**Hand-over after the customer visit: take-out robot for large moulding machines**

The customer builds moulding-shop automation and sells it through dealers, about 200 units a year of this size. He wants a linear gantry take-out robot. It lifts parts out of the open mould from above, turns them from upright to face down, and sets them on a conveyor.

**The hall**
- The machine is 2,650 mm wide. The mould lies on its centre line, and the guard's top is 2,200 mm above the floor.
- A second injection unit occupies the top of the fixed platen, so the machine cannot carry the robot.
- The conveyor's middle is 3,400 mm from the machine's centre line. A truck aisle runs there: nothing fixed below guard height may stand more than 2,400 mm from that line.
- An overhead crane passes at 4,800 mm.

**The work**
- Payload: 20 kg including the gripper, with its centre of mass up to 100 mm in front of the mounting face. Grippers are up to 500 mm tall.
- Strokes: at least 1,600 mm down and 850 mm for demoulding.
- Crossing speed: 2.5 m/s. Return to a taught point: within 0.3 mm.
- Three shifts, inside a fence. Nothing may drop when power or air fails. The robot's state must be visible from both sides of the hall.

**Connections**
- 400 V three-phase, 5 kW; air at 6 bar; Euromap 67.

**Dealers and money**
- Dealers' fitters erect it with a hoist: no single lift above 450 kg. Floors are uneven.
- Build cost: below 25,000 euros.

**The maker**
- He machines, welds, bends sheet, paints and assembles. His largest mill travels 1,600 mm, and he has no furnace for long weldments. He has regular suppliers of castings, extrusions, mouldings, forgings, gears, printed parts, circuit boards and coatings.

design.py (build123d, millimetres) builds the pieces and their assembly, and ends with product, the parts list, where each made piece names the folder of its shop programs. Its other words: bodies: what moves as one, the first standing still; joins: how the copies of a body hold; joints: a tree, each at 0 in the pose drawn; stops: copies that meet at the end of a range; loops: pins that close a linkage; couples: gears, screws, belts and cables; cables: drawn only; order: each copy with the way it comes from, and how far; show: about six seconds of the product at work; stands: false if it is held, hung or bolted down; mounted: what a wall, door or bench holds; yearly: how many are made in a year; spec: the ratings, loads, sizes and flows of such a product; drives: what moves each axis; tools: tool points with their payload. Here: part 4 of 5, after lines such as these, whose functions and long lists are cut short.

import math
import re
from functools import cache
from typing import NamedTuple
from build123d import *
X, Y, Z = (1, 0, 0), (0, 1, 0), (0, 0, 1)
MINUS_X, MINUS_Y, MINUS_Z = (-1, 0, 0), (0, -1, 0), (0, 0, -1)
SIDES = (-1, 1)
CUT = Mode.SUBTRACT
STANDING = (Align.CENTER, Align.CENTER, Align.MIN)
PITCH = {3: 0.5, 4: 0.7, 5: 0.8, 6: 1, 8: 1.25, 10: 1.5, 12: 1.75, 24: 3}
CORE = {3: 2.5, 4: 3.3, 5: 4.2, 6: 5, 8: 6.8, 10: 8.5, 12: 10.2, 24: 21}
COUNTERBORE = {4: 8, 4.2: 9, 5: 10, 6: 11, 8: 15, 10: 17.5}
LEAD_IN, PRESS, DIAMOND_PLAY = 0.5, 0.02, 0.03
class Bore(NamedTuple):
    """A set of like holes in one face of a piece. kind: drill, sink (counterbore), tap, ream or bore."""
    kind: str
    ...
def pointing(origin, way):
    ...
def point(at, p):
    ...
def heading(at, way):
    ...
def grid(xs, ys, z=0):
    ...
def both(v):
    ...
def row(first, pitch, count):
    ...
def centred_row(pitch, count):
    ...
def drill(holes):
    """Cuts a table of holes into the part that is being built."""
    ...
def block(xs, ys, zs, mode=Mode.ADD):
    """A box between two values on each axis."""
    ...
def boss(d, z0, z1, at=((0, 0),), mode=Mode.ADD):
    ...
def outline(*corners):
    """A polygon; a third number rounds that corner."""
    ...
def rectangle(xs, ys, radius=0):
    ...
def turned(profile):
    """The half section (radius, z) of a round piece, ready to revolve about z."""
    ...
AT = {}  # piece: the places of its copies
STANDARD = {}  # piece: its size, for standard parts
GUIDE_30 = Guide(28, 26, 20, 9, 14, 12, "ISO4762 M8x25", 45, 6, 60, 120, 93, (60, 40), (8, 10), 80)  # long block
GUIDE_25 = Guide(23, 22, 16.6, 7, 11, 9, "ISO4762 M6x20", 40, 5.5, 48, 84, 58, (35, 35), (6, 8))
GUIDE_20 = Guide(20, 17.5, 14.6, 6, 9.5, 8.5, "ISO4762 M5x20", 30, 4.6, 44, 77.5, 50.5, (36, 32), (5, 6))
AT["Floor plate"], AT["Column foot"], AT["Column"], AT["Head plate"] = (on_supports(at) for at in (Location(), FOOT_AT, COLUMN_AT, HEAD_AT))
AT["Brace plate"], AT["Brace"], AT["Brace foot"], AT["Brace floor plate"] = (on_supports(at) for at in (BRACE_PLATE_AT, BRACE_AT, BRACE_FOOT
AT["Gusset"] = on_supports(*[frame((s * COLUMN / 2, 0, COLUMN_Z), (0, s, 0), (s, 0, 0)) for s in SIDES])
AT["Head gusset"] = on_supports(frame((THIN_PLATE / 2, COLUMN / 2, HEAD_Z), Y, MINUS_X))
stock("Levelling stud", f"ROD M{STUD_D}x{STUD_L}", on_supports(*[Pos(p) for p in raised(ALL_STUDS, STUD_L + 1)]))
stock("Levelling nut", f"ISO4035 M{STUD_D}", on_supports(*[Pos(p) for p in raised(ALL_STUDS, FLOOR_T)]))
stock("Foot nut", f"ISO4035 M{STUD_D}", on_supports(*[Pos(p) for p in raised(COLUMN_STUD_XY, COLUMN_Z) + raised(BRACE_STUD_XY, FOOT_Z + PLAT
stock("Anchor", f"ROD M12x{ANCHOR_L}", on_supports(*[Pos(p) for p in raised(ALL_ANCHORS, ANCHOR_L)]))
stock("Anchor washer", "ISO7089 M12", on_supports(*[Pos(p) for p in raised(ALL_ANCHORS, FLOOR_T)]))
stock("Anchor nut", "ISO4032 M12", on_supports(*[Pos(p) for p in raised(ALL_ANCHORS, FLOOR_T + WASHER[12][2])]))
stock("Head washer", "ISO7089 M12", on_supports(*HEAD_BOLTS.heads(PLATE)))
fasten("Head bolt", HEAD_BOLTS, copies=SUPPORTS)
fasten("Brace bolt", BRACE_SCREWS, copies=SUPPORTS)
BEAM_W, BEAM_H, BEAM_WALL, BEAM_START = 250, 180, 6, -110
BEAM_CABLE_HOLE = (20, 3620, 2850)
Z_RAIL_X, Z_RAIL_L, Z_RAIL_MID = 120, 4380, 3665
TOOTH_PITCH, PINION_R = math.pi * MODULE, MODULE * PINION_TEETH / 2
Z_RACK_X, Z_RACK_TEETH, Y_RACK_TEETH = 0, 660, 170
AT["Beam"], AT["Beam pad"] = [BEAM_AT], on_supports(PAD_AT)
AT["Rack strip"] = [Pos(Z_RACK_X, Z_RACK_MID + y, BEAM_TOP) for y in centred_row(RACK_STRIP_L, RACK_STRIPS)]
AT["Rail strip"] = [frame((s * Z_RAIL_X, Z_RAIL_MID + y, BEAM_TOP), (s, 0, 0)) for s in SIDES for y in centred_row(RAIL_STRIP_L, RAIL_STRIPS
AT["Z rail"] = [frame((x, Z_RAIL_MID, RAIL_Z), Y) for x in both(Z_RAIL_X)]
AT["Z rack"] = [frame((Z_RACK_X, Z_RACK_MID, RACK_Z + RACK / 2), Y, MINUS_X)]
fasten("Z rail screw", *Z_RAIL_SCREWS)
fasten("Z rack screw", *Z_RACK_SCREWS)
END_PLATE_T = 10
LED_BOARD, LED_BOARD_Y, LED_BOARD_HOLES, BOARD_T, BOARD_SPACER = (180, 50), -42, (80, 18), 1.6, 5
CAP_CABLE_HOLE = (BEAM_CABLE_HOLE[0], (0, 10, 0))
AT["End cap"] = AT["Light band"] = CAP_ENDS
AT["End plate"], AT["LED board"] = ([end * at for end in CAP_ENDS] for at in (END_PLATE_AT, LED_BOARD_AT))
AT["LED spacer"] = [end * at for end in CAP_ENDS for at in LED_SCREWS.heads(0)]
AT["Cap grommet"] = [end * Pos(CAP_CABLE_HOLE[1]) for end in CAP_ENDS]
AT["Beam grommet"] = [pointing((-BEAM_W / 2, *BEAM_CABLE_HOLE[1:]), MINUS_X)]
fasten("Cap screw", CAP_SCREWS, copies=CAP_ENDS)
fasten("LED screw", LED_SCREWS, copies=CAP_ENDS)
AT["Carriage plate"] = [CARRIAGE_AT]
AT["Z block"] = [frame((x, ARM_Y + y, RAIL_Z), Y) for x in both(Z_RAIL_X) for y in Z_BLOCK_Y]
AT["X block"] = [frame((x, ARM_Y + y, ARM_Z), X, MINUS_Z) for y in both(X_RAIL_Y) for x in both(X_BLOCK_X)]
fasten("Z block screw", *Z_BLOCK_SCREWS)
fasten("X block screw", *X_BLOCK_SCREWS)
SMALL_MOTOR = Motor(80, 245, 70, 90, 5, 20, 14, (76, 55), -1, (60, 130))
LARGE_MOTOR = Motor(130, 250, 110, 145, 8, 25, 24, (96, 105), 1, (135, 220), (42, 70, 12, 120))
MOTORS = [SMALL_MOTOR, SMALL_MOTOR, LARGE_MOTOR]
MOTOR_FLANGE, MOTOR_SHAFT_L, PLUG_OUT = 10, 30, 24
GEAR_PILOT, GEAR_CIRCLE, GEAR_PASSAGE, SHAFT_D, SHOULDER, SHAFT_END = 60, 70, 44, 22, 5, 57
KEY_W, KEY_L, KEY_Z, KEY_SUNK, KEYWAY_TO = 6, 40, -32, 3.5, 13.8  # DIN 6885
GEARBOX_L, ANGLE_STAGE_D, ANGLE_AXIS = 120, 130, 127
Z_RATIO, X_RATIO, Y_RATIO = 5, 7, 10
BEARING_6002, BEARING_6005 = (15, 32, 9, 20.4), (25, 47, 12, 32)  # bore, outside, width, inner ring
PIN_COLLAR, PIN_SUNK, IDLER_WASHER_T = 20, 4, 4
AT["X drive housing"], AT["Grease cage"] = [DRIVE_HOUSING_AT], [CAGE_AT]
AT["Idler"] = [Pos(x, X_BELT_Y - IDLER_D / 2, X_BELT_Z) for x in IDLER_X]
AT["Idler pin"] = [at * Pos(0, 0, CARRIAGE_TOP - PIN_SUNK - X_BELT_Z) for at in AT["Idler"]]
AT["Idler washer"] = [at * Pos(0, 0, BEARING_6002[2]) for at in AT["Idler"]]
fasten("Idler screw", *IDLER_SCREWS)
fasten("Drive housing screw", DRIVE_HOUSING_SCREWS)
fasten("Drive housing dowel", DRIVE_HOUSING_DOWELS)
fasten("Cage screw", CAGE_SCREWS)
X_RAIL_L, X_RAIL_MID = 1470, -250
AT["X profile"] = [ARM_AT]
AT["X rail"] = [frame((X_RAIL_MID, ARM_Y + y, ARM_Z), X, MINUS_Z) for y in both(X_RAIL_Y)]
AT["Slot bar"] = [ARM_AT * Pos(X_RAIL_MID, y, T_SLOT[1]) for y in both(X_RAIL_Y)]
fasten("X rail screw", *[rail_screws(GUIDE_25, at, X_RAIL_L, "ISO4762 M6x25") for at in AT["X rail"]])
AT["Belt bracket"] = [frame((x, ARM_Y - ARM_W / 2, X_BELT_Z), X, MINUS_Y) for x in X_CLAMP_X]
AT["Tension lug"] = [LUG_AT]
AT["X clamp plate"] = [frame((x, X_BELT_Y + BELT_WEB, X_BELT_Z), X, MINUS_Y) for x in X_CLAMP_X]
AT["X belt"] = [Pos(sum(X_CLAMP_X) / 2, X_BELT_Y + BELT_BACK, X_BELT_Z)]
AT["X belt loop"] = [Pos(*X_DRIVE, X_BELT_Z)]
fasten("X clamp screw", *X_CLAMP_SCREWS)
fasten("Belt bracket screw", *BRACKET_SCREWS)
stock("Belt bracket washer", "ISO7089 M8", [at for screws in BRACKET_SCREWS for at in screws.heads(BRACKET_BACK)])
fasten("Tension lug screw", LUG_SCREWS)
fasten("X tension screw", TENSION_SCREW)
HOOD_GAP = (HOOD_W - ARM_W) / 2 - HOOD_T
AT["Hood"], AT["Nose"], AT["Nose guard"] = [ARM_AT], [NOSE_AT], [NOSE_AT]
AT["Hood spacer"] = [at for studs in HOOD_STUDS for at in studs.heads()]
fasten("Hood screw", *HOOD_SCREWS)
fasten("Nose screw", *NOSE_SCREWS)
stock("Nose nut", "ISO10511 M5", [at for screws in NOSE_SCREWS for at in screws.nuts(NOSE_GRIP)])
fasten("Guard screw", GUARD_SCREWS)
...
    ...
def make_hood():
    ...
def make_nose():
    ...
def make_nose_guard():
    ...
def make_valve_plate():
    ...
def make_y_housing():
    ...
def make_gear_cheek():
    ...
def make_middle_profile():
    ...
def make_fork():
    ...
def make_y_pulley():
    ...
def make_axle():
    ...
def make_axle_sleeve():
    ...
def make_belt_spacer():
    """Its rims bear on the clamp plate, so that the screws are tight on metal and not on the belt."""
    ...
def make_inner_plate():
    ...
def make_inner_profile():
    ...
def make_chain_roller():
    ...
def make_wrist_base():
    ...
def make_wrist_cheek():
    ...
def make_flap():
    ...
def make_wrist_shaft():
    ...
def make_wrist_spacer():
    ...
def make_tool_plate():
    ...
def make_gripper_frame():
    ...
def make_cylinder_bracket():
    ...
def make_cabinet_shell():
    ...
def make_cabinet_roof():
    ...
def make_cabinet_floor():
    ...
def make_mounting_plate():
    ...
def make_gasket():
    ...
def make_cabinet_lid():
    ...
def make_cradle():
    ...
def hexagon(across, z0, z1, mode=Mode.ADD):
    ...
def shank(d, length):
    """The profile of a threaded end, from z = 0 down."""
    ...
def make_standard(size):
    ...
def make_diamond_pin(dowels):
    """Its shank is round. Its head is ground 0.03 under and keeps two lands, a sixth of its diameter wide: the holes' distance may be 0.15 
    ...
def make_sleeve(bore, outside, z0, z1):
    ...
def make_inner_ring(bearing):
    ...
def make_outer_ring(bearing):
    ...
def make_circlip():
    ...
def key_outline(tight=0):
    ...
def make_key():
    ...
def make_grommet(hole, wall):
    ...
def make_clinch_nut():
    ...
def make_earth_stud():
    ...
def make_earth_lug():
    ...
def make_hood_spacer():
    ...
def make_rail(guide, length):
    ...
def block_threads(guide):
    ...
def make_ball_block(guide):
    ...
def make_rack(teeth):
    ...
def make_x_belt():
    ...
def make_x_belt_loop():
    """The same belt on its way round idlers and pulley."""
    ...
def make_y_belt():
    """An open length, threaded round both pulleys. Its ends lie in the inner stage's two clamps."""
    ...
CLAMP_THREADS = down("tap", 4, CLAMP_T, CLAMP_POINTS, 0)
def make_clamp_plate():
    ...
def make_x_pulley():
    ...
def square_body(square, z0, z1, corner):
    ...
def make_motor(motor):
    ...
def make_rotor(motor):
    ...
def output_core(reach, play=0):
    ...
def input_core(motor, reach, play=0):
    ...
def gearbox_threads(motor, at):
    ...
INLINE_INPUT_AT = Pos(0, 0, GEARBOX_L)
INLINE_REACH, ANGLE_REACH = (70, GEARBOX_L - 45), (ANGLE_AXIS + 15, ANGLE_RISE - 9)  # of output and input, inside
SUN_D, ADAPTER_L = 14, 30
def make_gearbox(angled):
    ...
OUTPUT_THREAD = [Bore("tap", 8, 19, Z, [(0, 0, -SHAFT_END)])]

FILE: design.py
@cache
def make_gearbox_output(angled):
    with BuildPart() as shaft:
        output_core((ANGLE_REACH if angled else INLINE_REACH)[0])
        revolve(turned([*shank(SHAFT_D - 0.01, SHAFT_END), (0, 0)]), Axis.Z)
        extrude(Pos(SHAFT_D / 2 - KEY_SUNK, 0, KEY_Z) * key_outline(PRESS), KEY_W, dir=X, mode=CUT)
        drill(OUTPUT_THREAD)
        if not angled:
            boss(SUN_D + 0.4, GEARBOX_L - INLINE_REACH[1] - 0.2, INLINE_REACH[0], mode=CUT)
    return shaft.part


def hub_thread(k):
    return HUB_SCREWS[k].threads(MOTORS_AT[k], 16)


@cache
def make_gearbox_input(angled):
    k, reach = (2, ANGLE_REACH) if angled else (0, INLINE_REACH)
    motor, (way, seat) = MOTORS[k], HUB_SCREWS[k].seen(MOTORS_AT[k], HUB_SCREWS[k].grip)
    with BuildPart() as hub:
        input_core(motor, reach[1])
        boss(motor.shaft, -MOTOR_SHAFT_L - 2, 0, mode=CUT)
        block((0, motor.square), both(HUB_SLIT / 2), (-MOTOR_SHAFT_L - 8, 0), CUT)
        drill(HUB_SCREWS[k].clearance(MOTORS_AT[k]) + hub_thread(k) + [Bore("sink", COUNTERBORE[4], 20, Y, seat)])
    return hub.part


# ================================================================ stops, switches and chains
def make_end_absorber(absorber):
    (head, head_l), r, rear = PLUNGER_HEAD, absorber.d / 2, -absorber.front - absorber.body
    with BuildPart() as piece:
        revolve(turned([(0, 0), (head / 2 - 1, 0), (head / 2, -1), (head / 2, -head_l), (PLUNGER_D / 2, -head_l), (PLUNGER_D / 2, -absorber.front),
                        (r - 1, -absorber.front), (r, -absorber.front - 1), (r, rear + 1), (r - 1, rear), (0, rear)]), Axis.Z)
    return piece.part


def make_lock_ring(absorber):
    with BuildPart() as nut:
        boss(absorber.ring, 0, LOCK_RING_T)
        boss(absorber.d, 0, LOCK_RING_T, mode=CUT)
        with PolarLocations(absorber.ring / 2, 4, 45):  # for the hook spanner
            Box(3, 4, 2 * LOCK_RING_T, mode=CUT)
    return nut.part


def make_reference_switch():
    with BuildPart() as switch:
        revolve(turned([(0, 0), (5.4, 0), (6, 0.6), (6, SWITCH_L - 1), (5, SWITCH_L), (0, SWITCH_L)]), Axis.Z)
    return switch.part


def make_chain_bend(chain):
    inner, outer, half = chain.radius - chain.height / 2, chain.radius + chain.height / 2, chain.width / 2
    pitch, longest = math.pi * chain.radius / chain.links, max(chain.tails)
    joints = [Rot(0, 0, 180 * k / chain.links - 90) * Pos(chain.radius, 0, 0) for k in range(chain.links + 1)]
    links = [Rot(0, 0, 180 * (k + 0.5) / chain.links - 90) * Pos(chain.radius, 0, 0) for k in range(chain.links)]
    for s, tail in zip(SIDES, chain.tails):
        joints += [Pos(-k * pitch, s * chain.radius, 0) * Rot(0, 0, 90 * s) for k in range(1, round(tail / pitch))]
        links += [Pos((0.5 - k) * pitch, s * chain.radius, 0) * Rot(0, 0, 90 * s) for k in range(1, round(tail / pitch) + 1)]
    with BuildSketch() as side:
        with Locations((-longest, 0)):
            SlotCenterToCenter(2 * longest, 2 * outer)
            SlotCenterToCenter(2 * longest, 2 * inner, mode=CUT)
        for s, tail in zip(SIDES, chain.tails):
            add(rectangle((-2 * (longest + outer), -tail), (0, 2 * s * outer)), mode=CUT)
        with Locations(*joints):
            Circle(chain.height / 5, mode=CUT)
            with Locations((chain.height / 2, 0), (-chain.height / 2, 0)):
                Rectangle(chain.height / 4, chain.height / 4, rotation=45, mode=CUT)
    with BuildPart() as bend:
        for z in (-half, half - CHAIN_SIDE):
            extrude(Pos(0, 0, z) * side.sketch, CHAIN_SIDE, dir=Z)
        with Locations(*links):
            with Locations(*grid(both(chain.height / 2 - 2), [0])):
                Box(3, 0.35 * pitch, chain.width - 2)
    return bend.part


def make_chain_end(chain):
    with BuildPart() as end:
        r = chain.height / 2 - 1
        side = outline((0, 0), (0, chain.height), (-CHAIN_END_L, chain.height, r), (-CHAIN_END_L, 0))
        extrude(Plane.XZ * side, chain.width / 2, both=True)
        block((-CHAIN_END_L, 0), both(chain.width / 2 - CHAIN_SIDE), (CHAIN_BASE, chain.height), CUT)
        drill(chain.screws(1).clearance(chain.end(1)))
    return end.part


def make_conduit_clip():
    r, screw = CONDUIT_D / 2 + CLIP_RIM, CLIP_SCREWS[0].points[0][0]
    top = CLIP_BORES[1] + r
    side = outline((-r, 0, 4), (screw + 12, 0), (screw + 12, CLIP_FOOT), (r, CLIP_FOOT, 4), (r, top, r - 1), (-r, top, r - 1))
    with BuildPart() as clip:
        extrude(Plane.XZ * side, CLIP_W / 2, both=True)
        drill([Bore("drill", CONDUIT_D, CLIP_W, Y, [(0, -CLIP_W / 2, z) for z in CLIP_BORES]), *CLIP_SCREWS[0].clearance(AT["Conduit clip"][0])])
    return clip.part


# ================================================================ pneumatics of the wrist
PISTON_L = CYLINDER_BODY - 2 * CYLINDER_CAP - CYLINDER_STROKE
BODY_END, CYLINDER_COLLAR = -CYLINDER_EYE - CYLINDER_BODY, (35, 21.3)
PORTS_Z = (-CYLINDER_EYE - CYLINDER_CAP / 2, BODY_END + CYLINDER_CAP / 2)
ROD_THREAD = [Bore("tap", 12, CLEVIS_L - CLEVIS_THROAT, MINUS_Z, [(0, 0, CLEVIS_L)], True, 1.25)]


def make_flip_cylinder():
    with BuildPart() as barrel:
        square_body(CYLINDER_SQUARE - 3, BODY_END, -CYLINDER_EYE, 7)
        for z in (BODY_END, -CYLINDER_EYE - CYLINDER_CAP):
            square_body(CYLINDER_SQUARE, z, z + CYLINDER_CAP, 4)
        boss(CYLINDER_COLLAR[0], BODY_END - CYLINDER_COLLAR[1], BODY_END)
        eye = outline((-13, -CYLINDER_EYE), (13, -CYLINDER_EYE), (13, 13, 12), (-13, 13, 12))
        extrude(Plane.XZ * eye, PIVOT_EARS[2] / 2 - 0.1, both=True)
        with Locations(*[pointing((0, CYLINDER_SQUARE / 2, z), Y) for z in PORTS_Z]):  # throttle fittings
            Cylinder(7, 16, align=STANDING)
        boss(CYLINDER_BORE, BODY_END + CYLINDER_CAP, -CYLINDER_EYE - CYLINDER_CAP, mode=CUT)
        boss(CYLINDER_ROD + 0.1, BODY_END - CYLINDER_COLLAR[1], BODY_END + CYLINDER_CAP, mode=CUT)
        Cylinder(PIN_D / 2 + 0.02, CYLINDER_SQUARE, rotation=(90, 0, 0), mode=CUT)
    return barrel.part


def make_piston_rod():
    piston = BODY_END + CYLINDER_CAP + STROKE_RESERVE
    with BuildPart() as rod:
        boss(CYLINDER_BORE - 0.1, piston, piston + PISTON_L)
        boss(CYLINDER_ROD, -ROD_END, piston)
        boss(12, -ROD_END - ROD_THREAD_L, -ROD_END)
    return rod.part


def make_reed_switch():
    with BuildPart() as switch:
        Box(30, 6, 6, align=STANDING)
    return switch.part


def make_rod_clevis():
    half = CLEVIS / 2
    with BuildPart() as clevis:
        extrude(Plane.XZ * outline((-half, -14, 8), (half, -14, 8), (half, CLEVIS_THROAT + 8), (-half, CLEVIS_THROAT + 8)), half, both=True)
        boss(20, CLEVIS_THROAT, CLEVIS_L)
        block(both(CLEVIS), both(half / 2), (-CLEVIS, CLEVIS_THROAT), CUT)
        Cylinder(PIN_D / 2, CLEVIS, rotation=(90, 0, 0), mode=CUT)
        drill(ROD_THREAD)
    return clevis.part


def make_clevis_pin():
    r, half = PIN_D / 2 - 0.02, CLEVIS / 2
    with BuildPart() as pin:
        revolve(turned([(0, -half - 4), (r - 1, -half - 4), (r, -half - 3), (r, half), (8, half), (8, half + 3), (0, half + 3)]), Axis.Z)
        revolve(turned(ring(CLIP_GROOVE[0], 2 * PIN_D, -half - 0.05 - CLIP_GROOVE[1], -half - 0.05)), Axis.Z, mode=CUT)
    return pin.part


PIVOT_SHOULDER = (PIVOT_BRACKET[0] + PIVOT_EARS[2]) / 2


def make_pivot_screw():
    with BuildPart() as screw:
        boss(18, 0, 9)
        boss(PIN_D - 0.03, -PIVOT_SHOULDER, 0)
        boss(10, -PIVOT_SHOULDER - 16, -PIVOT_SHOULDER)
        hexagon(6, 4, 9, CUT)
    return screw.part


NOSE_THREAD, SENSOR_THREAD, LOCK_L = WRIST_CHEEK_T - 1, WRIST_CHEEK_T + 0.5, 50


def make_lock_cylinder():
    with BuildPart() as barrel:
        revolve(turned([*shank(16, NOSE_THREAD), (13, 0), (13, LOCK_L - 12), (6, LOCK_L - 10), (6, LOCK_L), (0, LOCK_L)]), Axis.Z)
        hexagon(24, 0, 8)
        boss(LOCK_D + 0.1, -NOSE_THREAD, 10, mode=CUT)
        boss(20, 10, 18 + LOCK_STROKE, mode=CUT)
    return barrel.part


def make_lock_bolt():
    with BuildPart() as bolt:
        revolve(turned([*shank(LOCK_D, WRIST_CHEEK_T + (BASE[1] - FLAP_W) / 2 + LOCK_DEPTH), (LOCK_D / 2, 10), (9.95, 10), (9.95, 18), (0, 18)]), Axis.Z)
    return bolt.part


def make_flap_switch():
    with BuildPart() as switch:
        revolve(turned([*shank(16, SENSOR_THREAD), (6, 0), (6, LOCK_L), (0, LOCK_L)]), Axis.Z)
        hexagon(19, 0, 8)
    return switch.part


def make_shock_absorber():
    d, length = ADAPTER
    with BuildPart() as absorber:
        revolve(turned([(0, 0), (d / 2 - 2, 0), (d / 2, 2), (d / 2, length), (7, length), (7, ABSORBER_L - 1), (6, ABSORBER_L), (0, ABSORBER_L)]), Axis.Z)
    return absorber.part


def make_rest_button():
    (d, height), (pin, length) = BUTTON, BUTTON_SHANK
    with BuildPart() as button:
        revolve(turned([*shank(pin, length), (d / 2, 0), (d / 2, height - LEAD_IN), (d / 2 - LEAD_IN, height), (0, height)]), Axis.Z)
    return button.part


STEM_THREAD = [Bore("tap", 5, 6, Z, [(0, 0, -STEM_L)])]


def make_cup_stem():
    with BuildPart() as stem:
        revolve(turned([*shank(12, STEM_L), (5.5, 0), (5.5, CUP_NECK[1]), (0, CUP_NECK[1])]), Axis.Z)
        hexagon(17, 0, CUP_NECK[0])
        boss(CORE[5], -STEM_L, CUP_NECK[1], mode=CUT)
        drill(STEM_THREAD)
    return stem.part


def make_fitting(arms):
    """A push-in fitting that swivels on its thread; arms: the sides of x on which it takes a hose."""
    d, arm, height, thread = FITTING
    with BuildPart() as fitting:
        revolve(turned([*shank(5, thread), (0, 0)]), Axis.Z)
        hexagon(8, 0, height)
        with BuildSketch(Plane.YZ.offset(-arm if -1 in arms else -d / 2)):
            with Locations((0, height)):
                Circle(d / 2)
        extrude(amount=arm + (arm if len(arms) > 1 else d / 2))
        boss(2.5, -thread, height, mode=CUT)
        for s in arms:
            with Locations(pointing((-s * 2, 0, height), (s, 0, 0))):
                Cylinder(3, arm + 2, align=STANDING, mode=CUT)
    return fitting.part

def make_suction_cup():
    outside = [(8.3, CUP_NECK[0]), (8.3, CUP_NECK[1]), (23, 22), (23, 24), (14, 32), (25, 43)]
    with BuildPart() as cup:
        revolve(turned([*outside, *[(r - 2.8, z) for r, z in outside[::-1]]]), Axis.Z)
    return cup.part


# ================================================================ devices
def make_unit(unit, slices=1):
    length, width, height = unit.size
    with BuildPart() as device:
        Box(*unit.size, align=STANDING)
        chamfer(device.faces().sort_by(Axis.Z)[-1].edges(), 2)
        for x in centred_row(length / slices, slices - 1):  # seams between its modules
            block((x - 0.5, x + 0.5), both(width), (0.6 * height, height), CUT)
        block(both(length / 2 + 16), both(8), (0, TAB_T))
        drill(unit.screws()[0].clearance(unit.places[0]))
    return device.part


def wall_unit(unit, depth):
    """The flange of a device and its body behind the wall."""
    extrude(rectangle(*[both(v / 2) for v in unit.flange], 5), TAB_T)
    if unit.spacing:
        extrude(unit.cut_out(0.3), depth, dir=MINUS_Z)
    else:
        boss(unit.hole - 0.6, -depth, 0)
    drill(unit.screws().clearance(unit.at))


SWITCH_DEPTH, FAN_DEPTH, SOCKET_DEPTH, SOCKET_OUT, REGULATOR = 40, 55, 20, 60, (30, 45)  # regulator: height of its ports, half its length
DUMP_HALF = 30


def make_main_switch():
    with BuildPart() as switch:
        wall_unit(WALL_UNITS["Main switch"], SWITCH_DEPTH)
        boss(48, TAB_T, 14)
        extrude(Pos(0, 0, 14) * rectangle(both(24), both(6), 5), 20)
    return switch.part


def make_stop_button():
    with BuildPart() as button:
        wall_unit(WALL_UNITS["Stop button"], SWITCH_DEPTH)
        revolve(turned([(0, TAB_T), (14, TAB_T), (14, 24), (20, 24), (20, 36, 8), (0, 38)]), Axis.Z)
    return button.part


def make_louvre(name, depth):
    with BuildPart() as louvre:
        wall_unit(WALL_UNITS[name], depth)
        extrude(rectangle(both(64), both(68), 5), 14)
        boss(WALL_UNITS[name].hole - 8, -depth, 2, mode=CUT)
        for x in centred_row(12, 9):
            block((x - 3.5, x + 3.5), both(58), (2, 14), CUT)
    return louvre.part


def make_air_regulator():
    height, half = REGULATOR
    with BuildPart() as regulator:
        wall_unit(WALL_UNITS["Air regulator"], SOCKET_DEPTH)  # its pressure switch reaches into the cabinet
        block(both(25), both(24), (TAB_T, 2 * height - 5))
        bowl = outline((-half, 0), (-half, 14, 8), (-25, 19), (25, 19), (25, 8), (half, 8), (half, 0))
        revolve(Pos(0, 0, height) * bowl, Axis((0, 0, height), X))  # filter bowl below, outlet above
        boss(40, 2 * height - 5, 2 * height + 10)  # gauge
        with Locations(pointing((0, 24, height), MINUS_Y)):  # inlet G1/2
            Cylinder(20.96 / 2, 14, align=STANDING, mode=CUT)
    return regulator.part


def make_dump_valve():
    with BuildPart() as valve:
        wall_unit(WALL_UNITS["Dump valve"], SOCKET_DEPTH)  # its plug reaches into the cabinet
        block(both(DUMP_HALF), both(24), (TAB_T, 60))
        boss(34, 60, 70)
        extrude(Pos(0, 0, 70) * rectangle(both(20), both(5), 4), 14)  # the shut-off, which takes a padlock
        with Locations(pointing((0, 24, REGULATOR[0]), Y)):  # silencer
            Cylinder(12, 45, align=STANDING)
    return valve.part


def make_socket(name):
    length, width = WALL_UNITS[name].spacing[0] / 2 - 5, WALL_UNITS[name].flange[1] / 2 - 1
    with BuildPart() as socket:
        wall_unit(WALL_UNITS[name], SOCKET_DEPTH)
        block(both(length), both(width), (TAB_T, 28))
        extrude(Pos(0, 0, 28) * rectangle(both(length - 1), both(width - 1), 6), SOCKET_OUT - 28)  # the plug's hood, keyed and latched
    return socket.part


HANDLE_THREADS = [Bore("tap", 5, 12, Z, HANDLE_SCREWS.points)]


def make_lid_handle():
    half, height, bar = HANDLE[0] / 2, *HANDLE[1:]
    with BuildPart() as handle:
        extrude(Plane.XZ * outline((-half - bar / 2, 0), (-half - bar / 2, height, 22), (half + bar / 2, height, 22), (half + bar / 2, 0),
                                   (half - bar / 2, 0), (half - bar / 2, height - bar, 10), (bar / 2 - half, height - bar, 10), (bar / 2 - half, 0)), bar / 2, both=True)
        drill(HANDLE_THREADS)
    return handle.part


def make_cable_entry():
    unit = WALL_UNITS["Cable entry"]
    with BuildPart() as entry:
        wall_unit(unit, -ENTRY_SPAN[0])
        boss(unit.hole + 12, TAB_T, ENTRY_SPAN[1])
        boss(unit.hole - 4, *ENTRY_SPAN, mode=CUT)
    return entry.part


def make_entry_grommet():
    with BuildPart() as grommet:
        boss(WALL_UNITS["Cable entry"].hole - 4, *ENTRY_SPAN)
        for d, x, y in ENTRY_HOLES.values():
            boss(d, *ENTRY_SPAN, [(x, y)], CUT)
    return grommet.part


def make_pendant():
    length, width, height = PENDANT
    with BuildPart() as pendant:
        extrude(rectangle(both(length / 2), both(width / 2), 25), height)
        fillet(pendant.faces().sort_by(Axis.Z)[-1].edges(), 8)
        block((-120, 85), both(72), (height - 2, height), CUT)  # screen
        boss(32, height - 10, height + 22, [(108, 62)])  # stop button
        boss(14, height - 2, height + 3, grid([108], row(-65, 24, 4)))
    return pendant.part


# ================================================================ what each piece is
def tapped(holes):
    return [{"male": False, "d": h.d, "pitch": h.pitch or PITCH[h.d], "from": list(p), "to": list(point(HERE, Vector(p) + Vector(h.way) * h.depth))} for h in holes for p in h.points]


def bought(name, material, finish, grams, female=(), male=(), **words):
    """female: tapped holes; male: diameter, pitch and the two ends of each thread along z."""
    threads = tapped(female) + [{"male": True, "d": d, "pitch": pitch, "from": [0, 0, z0], "to": [0, 0, z1]} for d, pitch, z0, z1 in male]
    return {"bought": name, "material": material, "finish": finish, "grams": round(grams, 1), **({"threads": threads} if threads else {}), **words}


def placed(name, piece=None):
    return [at * (piece or make_standard(STANDARD[name])) for at in AT[name]]


if __name__ == "__main__":
    assembly = Compound(children=[
        *placed("Floor plate", make_floor_plate()),  # Floor plate
        *placed("Column foot", make_column_foot()),  # Column foot
        *placed("Column", make_column()),  # Column
        *placed("Head plate", make_head_plate()),  # Head plate
        *placed("Brace plate", make_brace_plate()),  # Brace plate
        *placed("Brace", make_brace()),  # Brace
        *placed("Brace foot", make_brace_foot()),  # Brace foot
        *placed("Brace floor plate", make_brace_floor_plate()),  # Brace floor plate
        *placed("Gusset", make_gusset()),  # Gusset
        *placed("Head gusset", make_head_gusset()),  # Head gusset
        *placed("Levelling stud"),  # Levelling stud
        *placed("Levelling nut"),  # Levelling nut
        *placed("Foot nut"),  # Foot nut
        *placed("Anchor"),  # Anchor
        *placed("Anchor washer"),  # Anchor washer
        *placed("Anchor nut"),  # Anchor nut
        *placed("Head washer"),  # Head washer
        *placed("Head bolt"),  # Head bolt
        *placed("Brace bolt"),  # Brace bolt
        *placed("Beam", make_beam()),  # Beam
        *placed("Beam pad", make_beam_pad()),  # Beam pad
        *placed("Rack strip", make_rack_strip()),  # Rack strip
        *placed("Rail strip", make_rail_strip()),  # Rail strip
        *placed("Z rail", make_rail(GUIDE_30, Z_RAIL_L)),  # Z rail
        *placed("Z rack", make_rack(Z_RACK_TEETH)),  # Z rack
        *placed("Z rail screw"),  # Z rail screw
        *placed("Z rack screw"),  # Z rack screw
        *placed("End cap", make_end_cap()),  # End cap
        *placed("Light band", make_light_band()),  # Light band
        *placed("End plate", make_end_plate()),  # End plate
        *placed("LED board", make_led_board()),  # LED board
        *placed("LED spacer", make_sleeve(3.2, 6, 0, BOARD_SPACER)),  # LED spacer
        *placed("Cap grommet", make_grommet(CAP_CABLE_HOLE[0], END_PLATE_T)),  # Cap grommet
        *placed("Beam grommet", make_grommet(BEAM_CABLE_HOLE[0], BEAM_WALL)),  # Beam grommet
        *placed("Cap screw"),  # Cap screw
        *placed("LED screw"),  # LED screw
        *placed("Carriage plate", make_carriage_plate()),  # Carriage plate
        *placed("Z block", make_ball_block(GUIDE_30)),  # Z block
        *placed("X block", make_ball_block(GUIDE_25)),  # X block
        *placed("Z block screw"),  # Z block screw
        *placed("X block screw"),  # X block screw
        *placed("X drive housing", make_x_drive_housing()),  # X drive housing
        *placed("Grease cage", make_grease_cage()),  # Grease cage
        *placed("Idler", make_idler()),  # Idler
        *placed("Idler pin", make_idler_pin()),  # Idler pin
        *placed("Idler washer", make_sleeve(8.4, PIN_COLLAR, 0, IDLER_WASHER_T)),  # Idler washer
        *placed("Idler screw"),  # Idler screw
        *placed("Drive housing screw"),  # Drive housing screw
        *placed("Drive housing dowel"),  # Drive housing dowel
        *placed("Cage screw"),  # Cage screw
        *placed("X profile", make_x_profile()),  # X profile
        *placed("X rail", make_rail(GUIDE_25, X_RAIL_L)),  # X rail
        *placed("Slot bar", make_slot_bar()),  # Slot bar
        *placed("X rail screw"),  # X rail screw
        *placed("Belt bracket", make_belt_bracket()),  # Belt bracket
        *placed("Tension lug", make_tension_lug()),  # Tension lug
        *placed("X clamp plate", make_clamp_plate()),  # X clamp plate
        *placed("X belt", make_x_belt()),  # X belt
        *placed("X belt loop", make_x_belt_loop()),  # X belt loop
        *placed("X clamp screw"),  # X clamp screw
        *placed("Belt bracket screw"),  # Belt bracket screw
        *placed("Belt bracket washer"),  # Belt bracket washer
        *placed("Tension lug screw"),  # Tension lug screw
        *placed("X tension screw"),  # X tension screw
        *placed("Hood", make_hood()),  # Hood
        *placed("Nose", make_nose()),  # Nose
        *placed("Nose guard", make_nose_guard()),  # Nose guard
        *placed("Hood spacer", make_hood_spacer()),  # Hood spacer
        *placed("Hood screw"),  # Hood screw
        *placed("Nose screw"),  # Nose screw
        *placed("Nose nut"),  # Nose nut
        *placed("Guard screw"),  # Guard screw
        *placed("Y housing", make_y_housing()),  # Y housing
        *placed("Gear cheek", make_gear_cheek()),  # Gear cheek
        *placed("Middle profile", make_middle_profile()),  # Middle profile
        *placed("Inner plate", make_inner_plate()),  # Inner plate
        *placed("Inner profile", make_inner_profile()),  # Inner profile
        *placed("Y rail", make_rail(GUIDE_20, MIDDLE_L)),  # Y rail
        *placed("Housing block", make_ball_block(GUIDE_20)),  # Housing block
        *placed("Inner block", make_ball_block(GUIDE_20)),  # Inner block
        *placed("Y rack", make_rack(Y_RACK_TEETH)),  # Y rack
        *placed("Fork", make_fork()),  # Fork
        *placed("Y pulley", make_y_pulley()),  # Y pulley
        *placed("Axle", make_axle()),  # Axle
        *placed("Axle sleeve", make_axle_sleeve()),  # Axle sleeve
        *placed("Y belt", make_y_belt()),  # Y belt
        *placed("Y clamp plate", make_clamp_plate()),  # Y clamp plate
        *placed("Profile grommet", make_grommet(INNER_CABLE_HOLES[0], INNER_WALLS[1])),  # Profile grommet
        *placed("Belt spacer", make_belt_spacer()),  # Belt spacer
        *placed("Housing screw"),  # Housing screw
        *placed("Housing dowel"),  # Housing dowel
        *placed("Housing block screw"),  # Housing block screw
        *placed("Inner block screw"),  # Inner block screw
        *placed("Y rail screw"),  # Y rail screw
        *placed("Y rack screw"),  # Y rack screw
        *placed("Cheek screw"),  # Cheek screw
        *placed("Cheek dowel"),  # Cheek dowel
        *placed("Cheek diamond pin", make_diamond_pin(CHEEK_DOWELS)),  # Cheek diamond pin
        *placed("Fork screw"),  # Fork screw
        *placed("Y tension screw"),  # Y tension screw
        *placed("Y clamp screw"),  # Y clamp screw
        *placed("Inner plate screw"),  # Inner plate screw
        *placed("Inner plate dowel"),  # Inner plate dowel
        *placed("Inner plate diamond pin", make_diamond_pin(INNER_DOWELS)),  # Inner plate diamond pin
        *placed("Z gearbox", make_gearbox(angled=False)),  # Z gearbox
        *placed("Z gearbox output", make_gearbox_output(angled=False)),  # Z gearbox output
        *placed("Z motor", make_motor(SMALL_MOTOR)),  # Z motor
        *placed("Z rotor", make_rotor(SMALL_MOTOR)),  # Z rotor
        *placed("Z gearbox input", make_gearbox_input(angled=False)),  # Z gearbox input
        *placed("Z motor screw"),  # Z motor screw
        *placed("X gearbox", make_gearbox(angled=False)),  # X gearbox
        *placed("X gearbox output", make_gearbox_output(angled=False)),  # X gearbox output
        *placed("X motor", make_motor(SMALL_MOTOR)),  # X motor
        *placed("X rotor", make_rotor(SMALL_MOTOR)),  # X rotor
        *placed("X gearbox input", make_gearbox_input(angled=False)),  # X gearbox input
        *placed("X motor screw"),  # X motor screw
        *placed("Y gearbox", make_gearbox(angled=True)),  # Y gearbox
        *placed("Y gearbox output", make_gearbox_output(angled=True)),  # Y gearbox output
        *placed("Y motor", make_motor(LARGE_MOTOR)),  # Y motor
        *placed("Y rotor", make_rotor(LARGE_MOTOR)),  # Y rotor
        *placed("Y gearbox input", make_gearbox_input(angled=True)),  # Y gearbox input
        *placed("Y motor screw"),  # Y motor screw
        *placed("Pinion", make_pinion()),  # Pinion
        *placed("X pulley", make_x_pulley()),  # X pulley
        *placed("Key", make_key()),  # Key
        *placed("Gearbox screw"),  # Gearbox screw
        *placed("Hub screw"),  # Hub screw
        *placed("Circlip", make_circlip()),  # Circlip
        *placed("Roller bearing inner ring", make_inner_ring(BEARING_6002)),  # Roller bearing inner ring
        *placed("Roller bearing outer ring", make_outer_ring(BEARING_6002)),  # Roller bearing outer ring
        *placed("Stop block", make_stop_block()),  # Stop block
        *placed("Z stop", make_z_stop()),  # Z stop
        *placed("Striker", make_striker()),  # Striker
        *placed("Striker screw"),  # Striker screw
        *placed("Z absorber", make_end_absorber(Z_ABSORBER)),  # Z absorber
        *placed("Z absorber ring", make_lock_ring(Z_ABSORBER)),  # Z absorber ring
        *placed("End absorber", make_end_absorber(END_ABSORBER)),  # End absorber
        *placed("End absorber ring", make_lock_ring(END_ABSORBER)),  # End absorber ring
        *placed("Stop screw"),  # Stop screw
        *placed("Reference switch", make_reference_switch()),  # Reference switch
        *placed("Arm-up switch", make_reference_switch()),  # Arm-up switch
        *placed("Switch nut"),  # Switch nut
        *placed("Wrist base", make_wrist_base()),  # Wrist base
        *placed("Flap", make_flap()),  # Flap
        *placed("Wrist shaft", make_wrist_shaft()),  # Wrist shaft
        *placed("Tool plate", make_tool_plate()),  # Tool plate
        *placed("Gripper frame", make_gripper_frame()),  # Gripper frame
        *placed("Wrist cheek", make_wrist_cheek()),  # Wrist cheek
        *placed("Wrist bearing inner ring", make_inner_ring(BEARING_6005)),  # Wrist bearing inner ring
        *placed("Wrist bearing outer ring", make_outer_ring(BEARING_6005)),  # Wrist bearing outer ring
        *placed("Wrist spacer", make_wrist_spacer()),  # Wrist spacer
        *placed("End washer", make_end_washer()),  # End washer
        *placed("Lock cylinder", make_lock_cylinder()),  # Lock cylinder
        *placed("Lock bolt", make_lock_bolt()),  # Lock bolt
        *placed("Flap switch", make_flap_switch()),  # Flap switch
        *placed("Shock absorber", make_shock_absorber()),  # Shock absorber
        *placed("Rest button", make_rest_button()),  # Rest button
        *placed("Absorber nut"),  # Absorber nut
        *placed("Cylinder bracket", make_cylinder_bracket()),  # Cylinder bracket
        *placed("Flip cylinder", make_flip_cylinder()),  # Flip cylinder
        *placed("Piston rod", make_piston_rod()),  # Piston rod
        *placed("Upper reed switch", make_reed_switch()),  # Upper reed switch
        *placed("Lower reed switch", make_reed_switch()),  # Lower reed switch
        *placed("Pivot screw", make_pivot_screw()),  # Pivot screw
        *placed("Rod clevis", make_rod_clevis()),  # Rod clevis
        *placed("Rod nut"),  # Rod nut
        *placed("Clevis pin", make_clevis_pin()),  # Clevis pin
        *placed("Crank bush", make_sleeve(PIN_D + 0.02, BUSH_D + PRESS, -CRANK_T / 2, CRANK_T / 2)),  # Crank bush
        *placed("Pin clip"),  # Pin clip
        *placed("Cup stem", make_cup_stem()),  # Cup stem
        *placed("Suction cup", make_suction_cup()),  # Suction cup
        *placed("Cup tee", make_fitting(SIDES)),  # Cup tee
        *placed("Cup elbow", make_fitting([-1])),  # Cup elbow
        *placed("Cup nut"),  # Cup nut
        *placed("End screw"),  # End screw
        *placed("Base screw"),  # Base screw
        *placed("Wrist cheek screw"),  # Wrist cheek screw
        *placed("Wrist cheek dowel"),  # Wrist cheek dowel
        *placed("Tool plate screw"),  # Tool plate screw
        *placed("Gripper screw"),  # Gripper screw
        *placed("Gripper dowel"),  # Gripper dowel
        *placed("Gripper diamond pin", make_diamond_pin(GRIPPER_DOWELS)),  # Gripper diamond pin
        *placed("Tool plate dowel"),  # Tool plate dowel
        *placed("Base dowel"),  # Base dowel
        *placed("Base diamond pin", make_diamond_pin(BASE_DOWELS)),  # Base diamond pin
        *placed("Cylinder bracket screw"),  # Cylinder bracket screw
        *placed("Z chain bend", make_chain_bend(Z_CHAIN)),  # Z chain bend
        *placed("Z chain end", make_chain_end(Z_CHAIN)),  # Z chain end
        *placed("Z chain screw"),  # Z chain screw
        *placed("X chain bend", make_chain_bend(X_CHAIN)),  # X chain bend
        *placed("X chain end", make_chain_end(X_CHAIN)),  # X chain end
        *placed("X chain screw"),  # X chain screw
        *placed("Y chain bend", make_chain_bend(Y_CHAIN)),  # Y chain bend
        *placed("Y chain end", make_chain_end(Y_CHAIN)),  # Y chain end
        *placed("Y chain screw"),  # Y chain screw
        *placed("Chain nut"),  # Chain nut
        *placed("Z tray", make_z_tray()),  # Z tray
        *placed("X tray", make_x_tray()),  # X tray
        *placed("Chain bracket", make_chain_bracket()),  # Chain bracket
        *placed("Conduit clip", make_conduit_clip()),  # Conduit clip
        *placed("Clip screw"),  # Clip screw
        *placed("Chain roller", make_chain_roller()),  # Chain roller
        *placed("Roller post", make_sleeve(8.4, PIN_COLLAR, 0, ROLLER_POST)),  # Roller post
        *placed("Tray screw"),  # Tray screw
        *placed("X tray screw"),  # X tray screw
        *placed("Roller screw"),  # Roller screw
        *placed("Sensor box", make_unit(SENSOR_BOX)),  # Sensor box
        *placed("Sensor box screw"),  # Sensor box screw
        *placed("Valve plate", make_valve_plate()),  # Valve plate
        *placed("Bus card", make_bus_card()),  # Bus card
        *placed("Card spacer", make_sleeve(3.2, 6, 0, BOARD_SPACER)),  # Card spacer
        *placed("Valve plate screw"),  # Valve plate screw
        *placed("Card screw"),  # Card screw
        *placed("Valve screw"),  # Valve screw
        *placed("Entry grommet", make_entry_grommet()),  # Entry grommet
        *placed("Cabinet shell", make_cabinet_shell()),  # Cabinet shell
        *placed("Cabinet roof", make_cabinet_roof()),  # Cabinet roof
        *placed("Cabinet floor", make_cabinet_floor()),  # Cabinet floor
        *placed("Pendant", make_pendant()),  # Pendant
        *placed("Mounting plate", make_mounting_plate()),  # Mounting plate
        *placed("Gasket", make_gasket()),  # Gasket

        *placed("Cabinet lid", make_cabinet_lid()),  # Cabinet lid
        *placed("Valve island", make_unit(VALVES["Valve island"], 6)),  # Valve island
        *placed("Vacuum ejector", make_unit(VALVES["Vacuum ejector"], 2)),  # Vacuum ejector
        *placed("Servo module", make_unit(SWITCHGEAR["Servo module"])),  # Servo module
        *placed("Line module", make_unit(SWITCHGEAR["Line module"])),  # Line module
        *placed("Controller", make_unit(SWITCHGEAR["Controller"])),  # Controller
        *placed("Power supply", make_unit(SWITCHGEAR["Power supply"])),  # Power supply
        *placed("Breaker", make_unit(SWITCHGEAR["Breaker"])),  # Breaker
        *placed("Contactor", make_unit(SWITCHGEAR["Contactor"])),  # Contactor
        *placed("Safety relay", make_unit(SWITCHGEAR["Safety relay"])),  # Safety relay
        *placed("Terminal row", make_unit(SWITCHGEAR["Terminal row"])),  # Terminal row
        *placed("Main switch", make_main_switch()),  # Main switch
        *placed("Stop button", make_stop_button()),  # Stop button
        *placed("Exit filter", make_louvre("Exit filter", SOCKET_DEPTH)),  # Exit filter
        *placed("Filter fan", make_louvre("Filter fan", FAN_DEPTH)),  # Filter fan
        *placed("Air regulator", make_air_regulator()),  # Air regulator
        *placed("Dump valve", make_dump_valve()),  # Dump valve
        *placed("Supply socket", make_socket("Supply socket")),  # Supply socket
        *placed("Machine socket", make_socket("Machine socket")),  # Machine socket
        *placed("Pendant socket", make_socket("Pendant socket")),  # Pendant socket
        *placed("Cable entry", make_cable_entry()),  # Cable entry
        *placed("Cradle", make_cradle()),  # Cradle
        *placed("Cabinet bolt"),  # Cabinet bolt
        *placed("Lid screw"),  # Lid screw
        *placed("Lid stud"),  # Lid stud
        *placed("Lid nut"),  # Lid nut
        *placed("Lid handle", make_lid_handle()),  # Lid handle
        *placed("Handle screw"),  # Handle screw
        *placed("Clinch nut", make_clinch_nut()),  # Clinch nut
        *placed("Lid spacer", make_sleeve(5.3, LID_SPACER_D, 0, LID_GAP)),  # Lid spacer
        *placed("Switchgear screw"),  # Switchgear screw
        *placed("Wall screw"),  # Wall screw
        *placed("Wall nut"),  # Wall nut
        *placed("Earth stud", make_earth_stud()),  # Earth stud
        *placed("Earth washer", make_sleeve(*EARTH_RING, 0, EARTH_WASHER_T)),  # Earth washer
        *placed("Earth lug", make_earth_lug()),  # Earth lug
        *placed("Earth nut"),  # Earth nut
        *placed("Earth screw"),  # Earth screw
    ])


# ================================================================ the product
WHITE, BARE, ZINC, BLACK = "#eceded paint", "anodised aluminium", "zinc steel", "black plastic"
MADE = [
    ("mild steel S235", WHITE, ["Floor plate", "Column foot", "Gusset", "Head plate", "Head gusset", "Brace plate", "Brace foot", "Brace floor plate", "Beam pad", "Rack strip", "Rail strip", "End plate", "Z stop"]),
    ("structural steel S355", WHITE, ["Column", "Brace", "Beam"]),
    ("steel DC01", WHITE, ["Z tray", "X tray", "Chain bracket", "Cabinet shell", "Cabinet roof", "Cabinet floor", "Cabinet lid", "Cradle"]),
    ("galvanised steel DX51D", ZINC, ["Mounting plate"]),
    ("mild steel S235", ZINC, ["Slot bar"]),
    ("steel C45", "blackened steel", ["End washer", "Idler pin", "Axle", "Axle sleeve", "Wrist shaft", "Wrist spacer", "Stop block", "Striker"]),
    ("case-hardening steel 16MnCr5", "steel", ["Pinion"]),
    ("aluminium 6063-T6", BARE, ["X profile", "Middle profile", "Inner profile"]),
    ("aluminium 6061-T6", BARE, ["Carriage plate", "X drive housing", "Idler", "Belt bracket", "Tension lug", "Y housing", "Gear cheek", "Fork", "Y pulley",
                                 "Belt spacer", "Inner plate", "Wrist base", "Wrist cheek", "Flap", "Tool plate", "Cylinder bracket"]),
    ("aluminium 5052-H32", BARE, ["Gripper frame", "Valve plate"]),
    ("aluminium 5052-H32", "#e2e4e6 paint", ["Hood"]),
    ("ABS", "#1140b8 paint", ["Nose"]),
    ("PA12", "#f4f5f5 paint", ["Nose guard"]),
    ("ABS", BLACK, ["End cap"]),
    ("acetal (POM)", BLACK, ["Chain roller"]),
    ("PA12", BLACK, ["Grease cage"]),
    ("acrylic", "#ff5a3c plastic", ["Light band"]),
    ("foam", "black foam", ["Gasket"]),
    ("FR4", "green", ["LED board", "Bus card"]),
]
PIECES = {name: {"folder": name.lower().replace(" ", "_"), "material": material, "finish": finish} for material, finish, names in MADE for name in names}
PIECES["Nose"]["inside"] = "white plastic"
PIECES["End cap"]["inside"] = "white paint"  # it throws the LEDs' light back into the band
for name in ("Carriage plate", "Y housing", "Wrist base", "Stop block", "Z stop"):
    PIECES[name]["threads"] = tapped([h for h in HOLES[PIECES[name]["folder"]] if h.pitch])
PIECES |= {name: {"bought": size} for name, size in STANDARD.items()}

STEEL, ALUMINIUM = "bearing steel 100Cr6", "aluminium 6061-T6"
X_BELT_NAME = "timing belt HTD 8M, 25 wide, open, polyurethane with steel cords"
CYLINDER_NAME = "ISO air cylinder 40 x 160 with swivel eye, exhaust throttles and two reed switches 24 V, 754 N at 6 bar"
CLEVIS_NAME = "rod clevis DIN 71752 G12 x 48 with grooved pin"
LOCK_NAME = "screw-in air cylinder 20 x 12, single-acting, bolt sprung out, M16 x 1.5"
CUP_NAME = "bellows suction cup 50 mm, 1.5 folds, silicone, M12 bulkhead stem with M5 port, 66 N"
ENTRY_NAME = "cable entry frame that squeezes a split rubber grommet round each cable, with strain relief, IP54"
FITTING_THREAD = [(5, 0.8, 0, -FITTING[3])]
for name, guide, size, length, kg_m in (("Z rail", GUIDE_30, 30, Z_RAIL_L, 4.47), ("X rail", GUIDE_25, 25, X_RAIL_L, 3.21), ("Y rail", GUIDE_20, 20, MIDDLE_L, 2.21)):
    PIECES[name] = bought(f"profile rail size {size}, {length} long", STEEL, "steel", kg_m * length)
for name, guide, size, grams in (("Z block", GUIDE_30, "30, long, rated 58 kN,", 1160), ("X block", GUIDE_25, 25, 510), ("Housing block", GUIDE_20, 20, 300), ("Inner block", GUIDE_20, 20, 300)):
    PIECES[name] = bought(f"ball block size {size} with end wipers", STEEL, "steel", grams, block_threads(guide))
for name, teeth in (("Z rack", Z_RACK_TEETH), ("Y rack", Y_RACK_TEETH)):
    PIECES[name] = bought(f"gear rack module 2, 24 x 24, {teeth} teeth, hardened and ground", "steel C45", "blackened steel", 4.05 * teeth * TOOTH_PITCH)
for k, (axis, ratio, rating) in enumerate((("Z", Z_RATIO, "1.5 kW 3.2 N m 4500 rpm, spring-applied brake 24 V 5 N m"), ("X", X_RATIO, "1.5 kW 3.2 N m 4500 rpm, spring-applied brake 24 V 5 N m"), ("Y", Y_RATIO, "2.8 kW 5.5 N m 4800 rpm, spring-applied brake 24 V 13 N m"))):
    angled = axis == "Y"
    motor, gearbox = f"servo motor 400 V {rating}, absolute encoder", f"{'right-angle hypoid and ' * angled}planetary gearbox {ratio}:1 with clamping hub"
    PIECES[f"{axis} motor"] = bought(motor, ALUMINIUM, "black paint", 7400 if angled else 4000)
    PIECES[f"{axis} rotor"] = bought(motor, "steel C45", "steel", 2600 if angled else 1200)
    PIECES[f"{axis} gearbox"] = bought(gearbox, ALUMINIUM, "black paint", 7000 if angled else 1700, gearbox_threads(*((LARGE_MOTOR, ANGLE_INPUT_AT) if angled else (SMALL_MOTOR, INLINE_INPUT_AT))))
    PIECES[f"{axis} gearbox output"] = bought(gearbox, "case-hardening steel 16MnCr5", "steel", 1300 if angled else 900, OUTPUT_THREAD)
    PIECES[f"{axis} gearbox input"] = bought(gearbox, "case-hardening steel 16MnCr5", "steel", 560 if angled else 330, hub_thread(k))
    chain = CHAINS[axis]
    name = f"energy chain {chain.width} x {chain.height}, radius {chain.radius}"
    PIECES[f"{axis} chain bend"] = bought(name, "PA6-GF30", BLACK, 0.0004 * chain.width * chain.height * (math.pi * chain.radius + sum(chain.tails)))
    PIECES[f"{axis} chain end"] = bought(f"end bracket with strain relief for {name}", "PA6-GF30", BLACK, 0.7 * chain.width)
for name, pin in (("Cheek", CHEEK_DOWELS), ("Inner plate", INNER_DOWELS), ("Gripper", GRIPPER_DOWELS), ("Base", BASE_DOWELS)):
    PIECES[f"{name} diamond pin"] = bought(f"diamond locating pin {pin.d:g} x {pin.length:g}, shank m6, head e7, hardened and ground", "tool steel O1", "steel", 0.005 * pin.d ** 2 * pin.length)
for name, absorber in (("Z absorber", Z_ABSORBER), ("End absorber", END_ABSORBER)):
    size = f"M{absorber.d} x {ABSORBER_PITCH}"
    PIECES[name] = bought(f"hydraulic safety shock absorber {size}, {absorber.stroke} mm stroke, {absorber.joules} J, with end stop", "steel C45", "blackened steel", 0.0045 * absorber.d ** 2 * absorber.body,
                          male=[(absorber.d, ABSORBER_PITCH, -absorber.front, -absorber.front - absorber.body)])
    PIECES[f"{name} ring"] = bought(f"slotted lock ring {size}", "steel C45", "blackened steel", 0.04 * absorber.d ** 2, [Bore("tap", absorber.d, LOCK_RING_T, Z, CENTRE, True, ABSORBER_PITCH)])
PIECES |= {
    "Key": bought("parallel key DIN6885 A 6 x 6 x 40, steel C45", "steel C45", "bright steel", 11),
    "Circlip": bought("bore circlip DIN 472 32 x 1.2, groove 33.7 x 1.3", "spring steel", "blackened spring steel", 2.3),
    "Idler washer": bought("heavy washer 8.4 x 20 x 4", "steel C45", ZINC, 8),
    "Clinch nut": bought("self-clinching blind nut M5 for 2 mm sheet, closed end, knurled shank", "steel C45", ZINC, 1.9, down("tap", 5, CLINCH_SHANK + CLINCH_THREAD, CENTRE, CLINCH_THREAD)),
    "Lid spacer": bought("spacer sleeve 5.3 x 8 x 3", "brass C360", "nickel", 0.7),
    "Earth stud": bought("earthing weld stud M5 x 12, broad flange, copper plated", "mild steel S235", "copper", 2.6, male=[(5, 0.8, EARTH_STUD[1], EARTH_STUD[2])]),
    "Earth washer": bought("toothed washer DIN 6798 A5.3", "spring steel", ZINC, 0.3),
    "Earth lug": bought("crimp ring terminal M5, 4 to 6 mm2", "copper", "tin", 1.1),
    "Roller post": bought("spacer sleeve 8.4 x 20 x 55", ALUMINIUM, BARE, 38),
    "Conduit clip": bought("twin clip for corrugated conduit 32, foot for M8", "PA6", BLACK, 55),
    "Lid handle": bought("bow handle, 160 between its two M5 threads", ALUMINIUM, "black paint", 85, HANDLE_THREADS),
    "Beam grommet": bought("rubber grommet for a 20 mm hole in 6 mm plate", "rubber", "black rubber", 3),
    "Cap grommet": bought("rubber grommet for a 20 mm hole in 10 mm plate", "rubber", "black rubber", 4),
    "Profile grommet": bought("rubber grommet for a 30 mm hole in 4 mm plate", "rubber", "black rubber", 4),
    "X pulley": bought("timing pulley HTD 8M, 25 teeth, two flanges, bore 22 with keyway", "steel C45", "blackened steel", 700),
    "X belt": bought(X_BELT_NAME, "rubber", "black rubber", 250, flexible=True),
    "X belt loop": bought(X_BELT_NAME, "rubber", "black rubber", 110, flexible=True),
    "Y belt": bought("timing belt HTD 8M, 25 wide, open, cut to 3288, polyurethane with steel cords", "rubber", "black rubber", 540, flexible=True),
    "X clamp plate": bought("belt clamp plate HTD 8M for 25 wide, tapped M4", ALUMINIUM, BARE, 80, CLAMP_THREADS),
    "Y clamp plate": bought("belt clamp plate HTD 8M for 25 wide, tapped M4", ALUMINIUM, BARE, 80, CLAMP_THREADS),
    "Arm-up switch": bought("inductive safety switch M12 x 1, 70 long, 4 mm range, 24 V, two outputs", "brass C360", "nickel", 30, male=[(12, 1, 0, SWITCH_L)]),
    "Reference switch": bought("inductive switch M12 x 1, 70 long, 4 mm range on all metals (factor 1), 24 V PNP", "brass C360", "nickel", 30, male=[(12, 1, 0, SWITCH_L)]),
    "LED spacer": bought("spacer sleeve 3.2 x 6 x 5", "PA6", "white plastic", 0.1),
    "Card spacer": bought("spacer sleeve 3.2 x 6 x 5", "PA6", "white plastic", 0.1),
    "Hood spacer": bought("male-female hexagon standoff M5 x 38 + 7, 8 across flats", "free-cutting steel 11SMnPb30", ZINC, 16, down("tap", 5, 10, CENTRE, HOOD_GAP), [(5, 0.8, 0, -7)]),
    "Flip cylinder": bought(CYLINDER_NAME, ALUMINIUM, BARE, 1150),
    "Piston rod": bought(CYLINDER_NAME, "steel C45", "chrome", 500, male=[(12, 1.25, -ROD_END, -ROD_END - ROD_THREAD_L)]),
    "Upper reed switch": bought(CYLINDER_NAME, "PA6", BLACK, 10),
    "Lower reed switch": bought(CYLINDER_NAME, "PA6", BLACK, 10),
    "Rod clevis": bought(CLEVIS_NAME, "free-cutting steel 11SMnPb30", ZINC, 175, ROD_THREAD),
    "Clevis pin": bought(CLEVIS_NAME, "free-cutting steel 11SMnPb30", ZINC, 30),
    "Crank bush": bought("sintered bush 12 x 14 x 12, outside r7", "sintered bronze", "bronze", 3.3),
    "Pivot screw": bought("shoulder screw ISO 7379 12 x 30 M10", "alloy steel 42CrMo4", "blackened steel", 52, male=[(10, 1.5, -PIVOT_SHOULDER, -PIVOT_SHOULDER - 16)]),
    "Lock cylinder": bought(LOCK_NAME, "brass C360", "nickel", 130, male=[(16, 1.5, 0, -NOSE_THREAD)]),
    "Lock bolt": bought(LOCK_NAME, "stainless steel 420", "steel", 35),
    "Flap switch": bought("inductive switch in a screw-in sleeve M16 x 1.5, 4 mm range on all metals (factor 1), 24 V PNP", "brass C360", "nickel", 55, male=[(16, 1.5, 0, -SENSOR_THREAD)]),
    "Shock absorber": bought("hydraulic shock absorber M14 x 1.5, 12 mm stroke, 20 J, with end stop and side-load adapter for 25 degrees", "steel C45", "blackened steel", 105, male=[(14, 1.5, ADAPTER[1], ABSORBER_L)]),
    "Rest button": bought("rest button DIN 6321 A 16 x 5, hardened and ground", "tool steel O1", "steel", 11),
    "Cup stem": bought(CUP_NAME, "brass C360", "nickel", 35, STEM_THREAD, [(12, 1.75, 0, -STEM_L)]),
    "Cup tee": bought("push-in swivel tee M5 for 6 mm hose", "brass C360", "nickel", 12, male=FITTING_THREAD),
    "Cup elbow": bought("push-in swivel elbow M5 for 6 mm hose", "brass C360", "nickel", 9, male=FITTING_THREAD),
    "Suction cup": bought(CUP_NAME, "silicone", "translucent white", 12, flexible=True),
    "Sensor box": bought("sensor distributor, four M8 sockets, 24 V", "PA6", BLACK, 60),
    "Valve island": bought("valve island, one 5/3 solenoid valve with closed centre and three 5/2, 24 V 1 W, 8 bar", ALUMINIUM, "grey paint", 900),
    "Vacuum ejector": bought("vacuum ejector with valves, non-return valve and vacuum switch 24 V 2 W", ALUMINIUM, "grey paint", 320),
    "Servo module": bought("servo module 560 V DC bus, 6 A rated, 18 A peak, with brake output, safe stop 1 and safe torque off", ALUMINIUM, "grey paint", 2000),
    "Line module": bought("line module 400 V 3 phase 5 kW with brake resistor", ALUMINIUM, "grey paint", 2600),
    "Controller": bought("motion controller 24 V 25 W with field bus and Euromap 67 inputs", ALUMINIUM, "grey paint", 1200),
    "Power supply": bought("power supply 400 V to 24 V 10 A", ALUMINIUM, "aluminium", 900),
    "Breaker": bought("circuit breaker, three poles, 400 V 16 A", "PA6", "white plastic", 360),
    "Contactor": bought("contactor, three poles, 400 V 18 A, coil 24 V", "PA6", "grey plastic", 480),
    "Safety relay": bought("safety relay 24 V, two channels, with instant contacts and contacts delayed by 0.6 s", "PA6", "yellow plastic", 300),
    "Terminal row": bought("terminal row 4 mm2 with earth terminals and six 24 V fuses, four of 2 A, one of 4 A and one of 6.3 A, on its rail", "PA6", "grey plastic", 350),
    "Main switch": bought("main switch, three poles, 400 V 25 A, lockable", "PA6", "red plastic", 190),
    "Stop button": bought("emergency stop button, two break contacts, 24 V", "PA6", "red plastic", 90),
    "Exit filter": bought("exit filter 150 x 160, IP54", "ABS", "light grey plastic", 180),
    "Filter fan": bought("filter fan 24 V 6 W, 55 m3/h, IP54", "ABS", "light grey plastic", 480),
    "Air regulator": bought("filter regulator G1/2 with gauge and pressure switch, 10 bar", ALUMINIUM, "grey paint", 520),
    "Dump valve": bought("safety exhaust and soft-start valve G1/2, two channels, 24 V 4 W, with lockable shut-off, 10 bar", ALUMINIUM, "grey paint", 650),
    "Supply socket": bought("heavy-duty connector size 6 B, five poles, 400 V 16 A", ALUMINIUM, "grey paint", 260),
    "Machine socket": bought("heavy-duty connector size 32 A, 50 poles, Euromap 67, 24 V", ALUMINIUM, "grey paint", 320),
    "Pendant socket": bought("heavy-duty connector size 10 B, 18 poles, 24 V", ALUMINIUM, "grey paint", 260),
    "Cable entry": bought(ENTRY_NAME, "PA6", BLACK, 70),
    "Entry grommet": bought(ENTRY_NAME, "rubber", "black rubber", 60),
    "Pendant": bought("teach pendant, 10 inch screen, stop button, enabling switch, 8 m lead, 24 V 10 W", "ABS", "dark grey plastic", 1500),
}

# ---------------------------------------------------------------- order of assembly; each step also says which body its pieces move with
BODIES = {"frame": []}


def copies(name, which=()):
    return [f"{name}-{n}" for n in which or range(1, len(AT[name]) + 1)]


def put(body, name, *which, way=Z, travel=0):
    """Steps for the copies of a piece, each from `way` in its own coordinates."""
    travel = travel or (float(STANDARD[name].rpartition("x")[2]) + 10 if re.search(r"x\d\d?\d?$", STANDARD.get(name, "")) else 40)
    steps = {}
    for copy in copies(name, which):
        steps.setdefault(heading(AT[name][int(copy.rpartition("-")[2]) - 1], way), []).append(copy)
    BODIES.setdefault(body, []).extend(copies(name, which))
    return [{"put": names, "from": list(side), "travel": travel} for side, names in steps.items()]


def together(*parts):
    """The parts of one bought unit, in one step."""
    return [first | {"put": [copy for step in (first, *rest) for copy in step["put"]]} for first, *rest in zip(*parts)]


def threaded(*parts):
    return [{"put": [copy for steps in parts for step in steps for copy in step["put"]], "in_place": "threaded"}]


def through_front(steps, *aside):
    """In through the cabinet's open front, then sideways to the wall."""
    return [{"put": step["put"], "path": [[45 * v for v in step["from"]], *aside, list(point(HERE, Vector(heading(CABINET_AT, Z)) * CABINET_D))]} for step in steps]


def group(name, way, travel, *steps):
    return [{"group": name, "steps": sum(steps, [])}, {"put": [f"@{name}"], "from": list(way), "travel": travel}]


def nth(k, count):
    """The numbers of the k-th set of `count` copies."""
    return range(k * count + 1, (k + 1) * count + 1)


def each(body, *names):
    return [step for name in names for step in put(body, name)]


def one_by_one(body, name):
    return [step for k in range(len(AT[name])) for step in put(body, name, k + 1)]


def support(k):
    return (group(f"column {k + 1}", Z, 150, put("frame", "Column foot", k + 1), put("frame", "Column", k + 1), put("frame", "Gusset", *nth(k, 2)), put("frame", "Head plate", k + 1), put("frame", "Head gusset", k + 1, way=X, travel=300),
                  put("frame", "Cradle", way=Y) if k else [])
            + group(f"brace {k + 1}", Z, 150, put("frame", "Brace foot", k + 1), put("frame", "Brace", k + 1, way=MINUS_X), put("frame", "Brace plate", k + 1, way=MINUS_Z)))


def absorber(body, name, n):
    return put(body, name, n, way=MINUS_Z, travel=170) + put(body, f"{name} ring", n, travel=90)


def stop(body, n):
    return put(body, "Stop block", n) + put(body, "Stop screw", *nth(n - 1, 4)) + absorber(body, "End absorber", n)


def striker(body, n):
    return put(body, "Striker", n) + put(body, "Striker screw", *nth(n - 1, 2))


def switch(body, n):
    name, number = ("Reference switch", n) if n <= 3 else ("Arm-up switch", 1)
    return put(body, name, number, travel=SWITCH_L) + put(body, "Switch nut", n, travel=SWITCH_L)
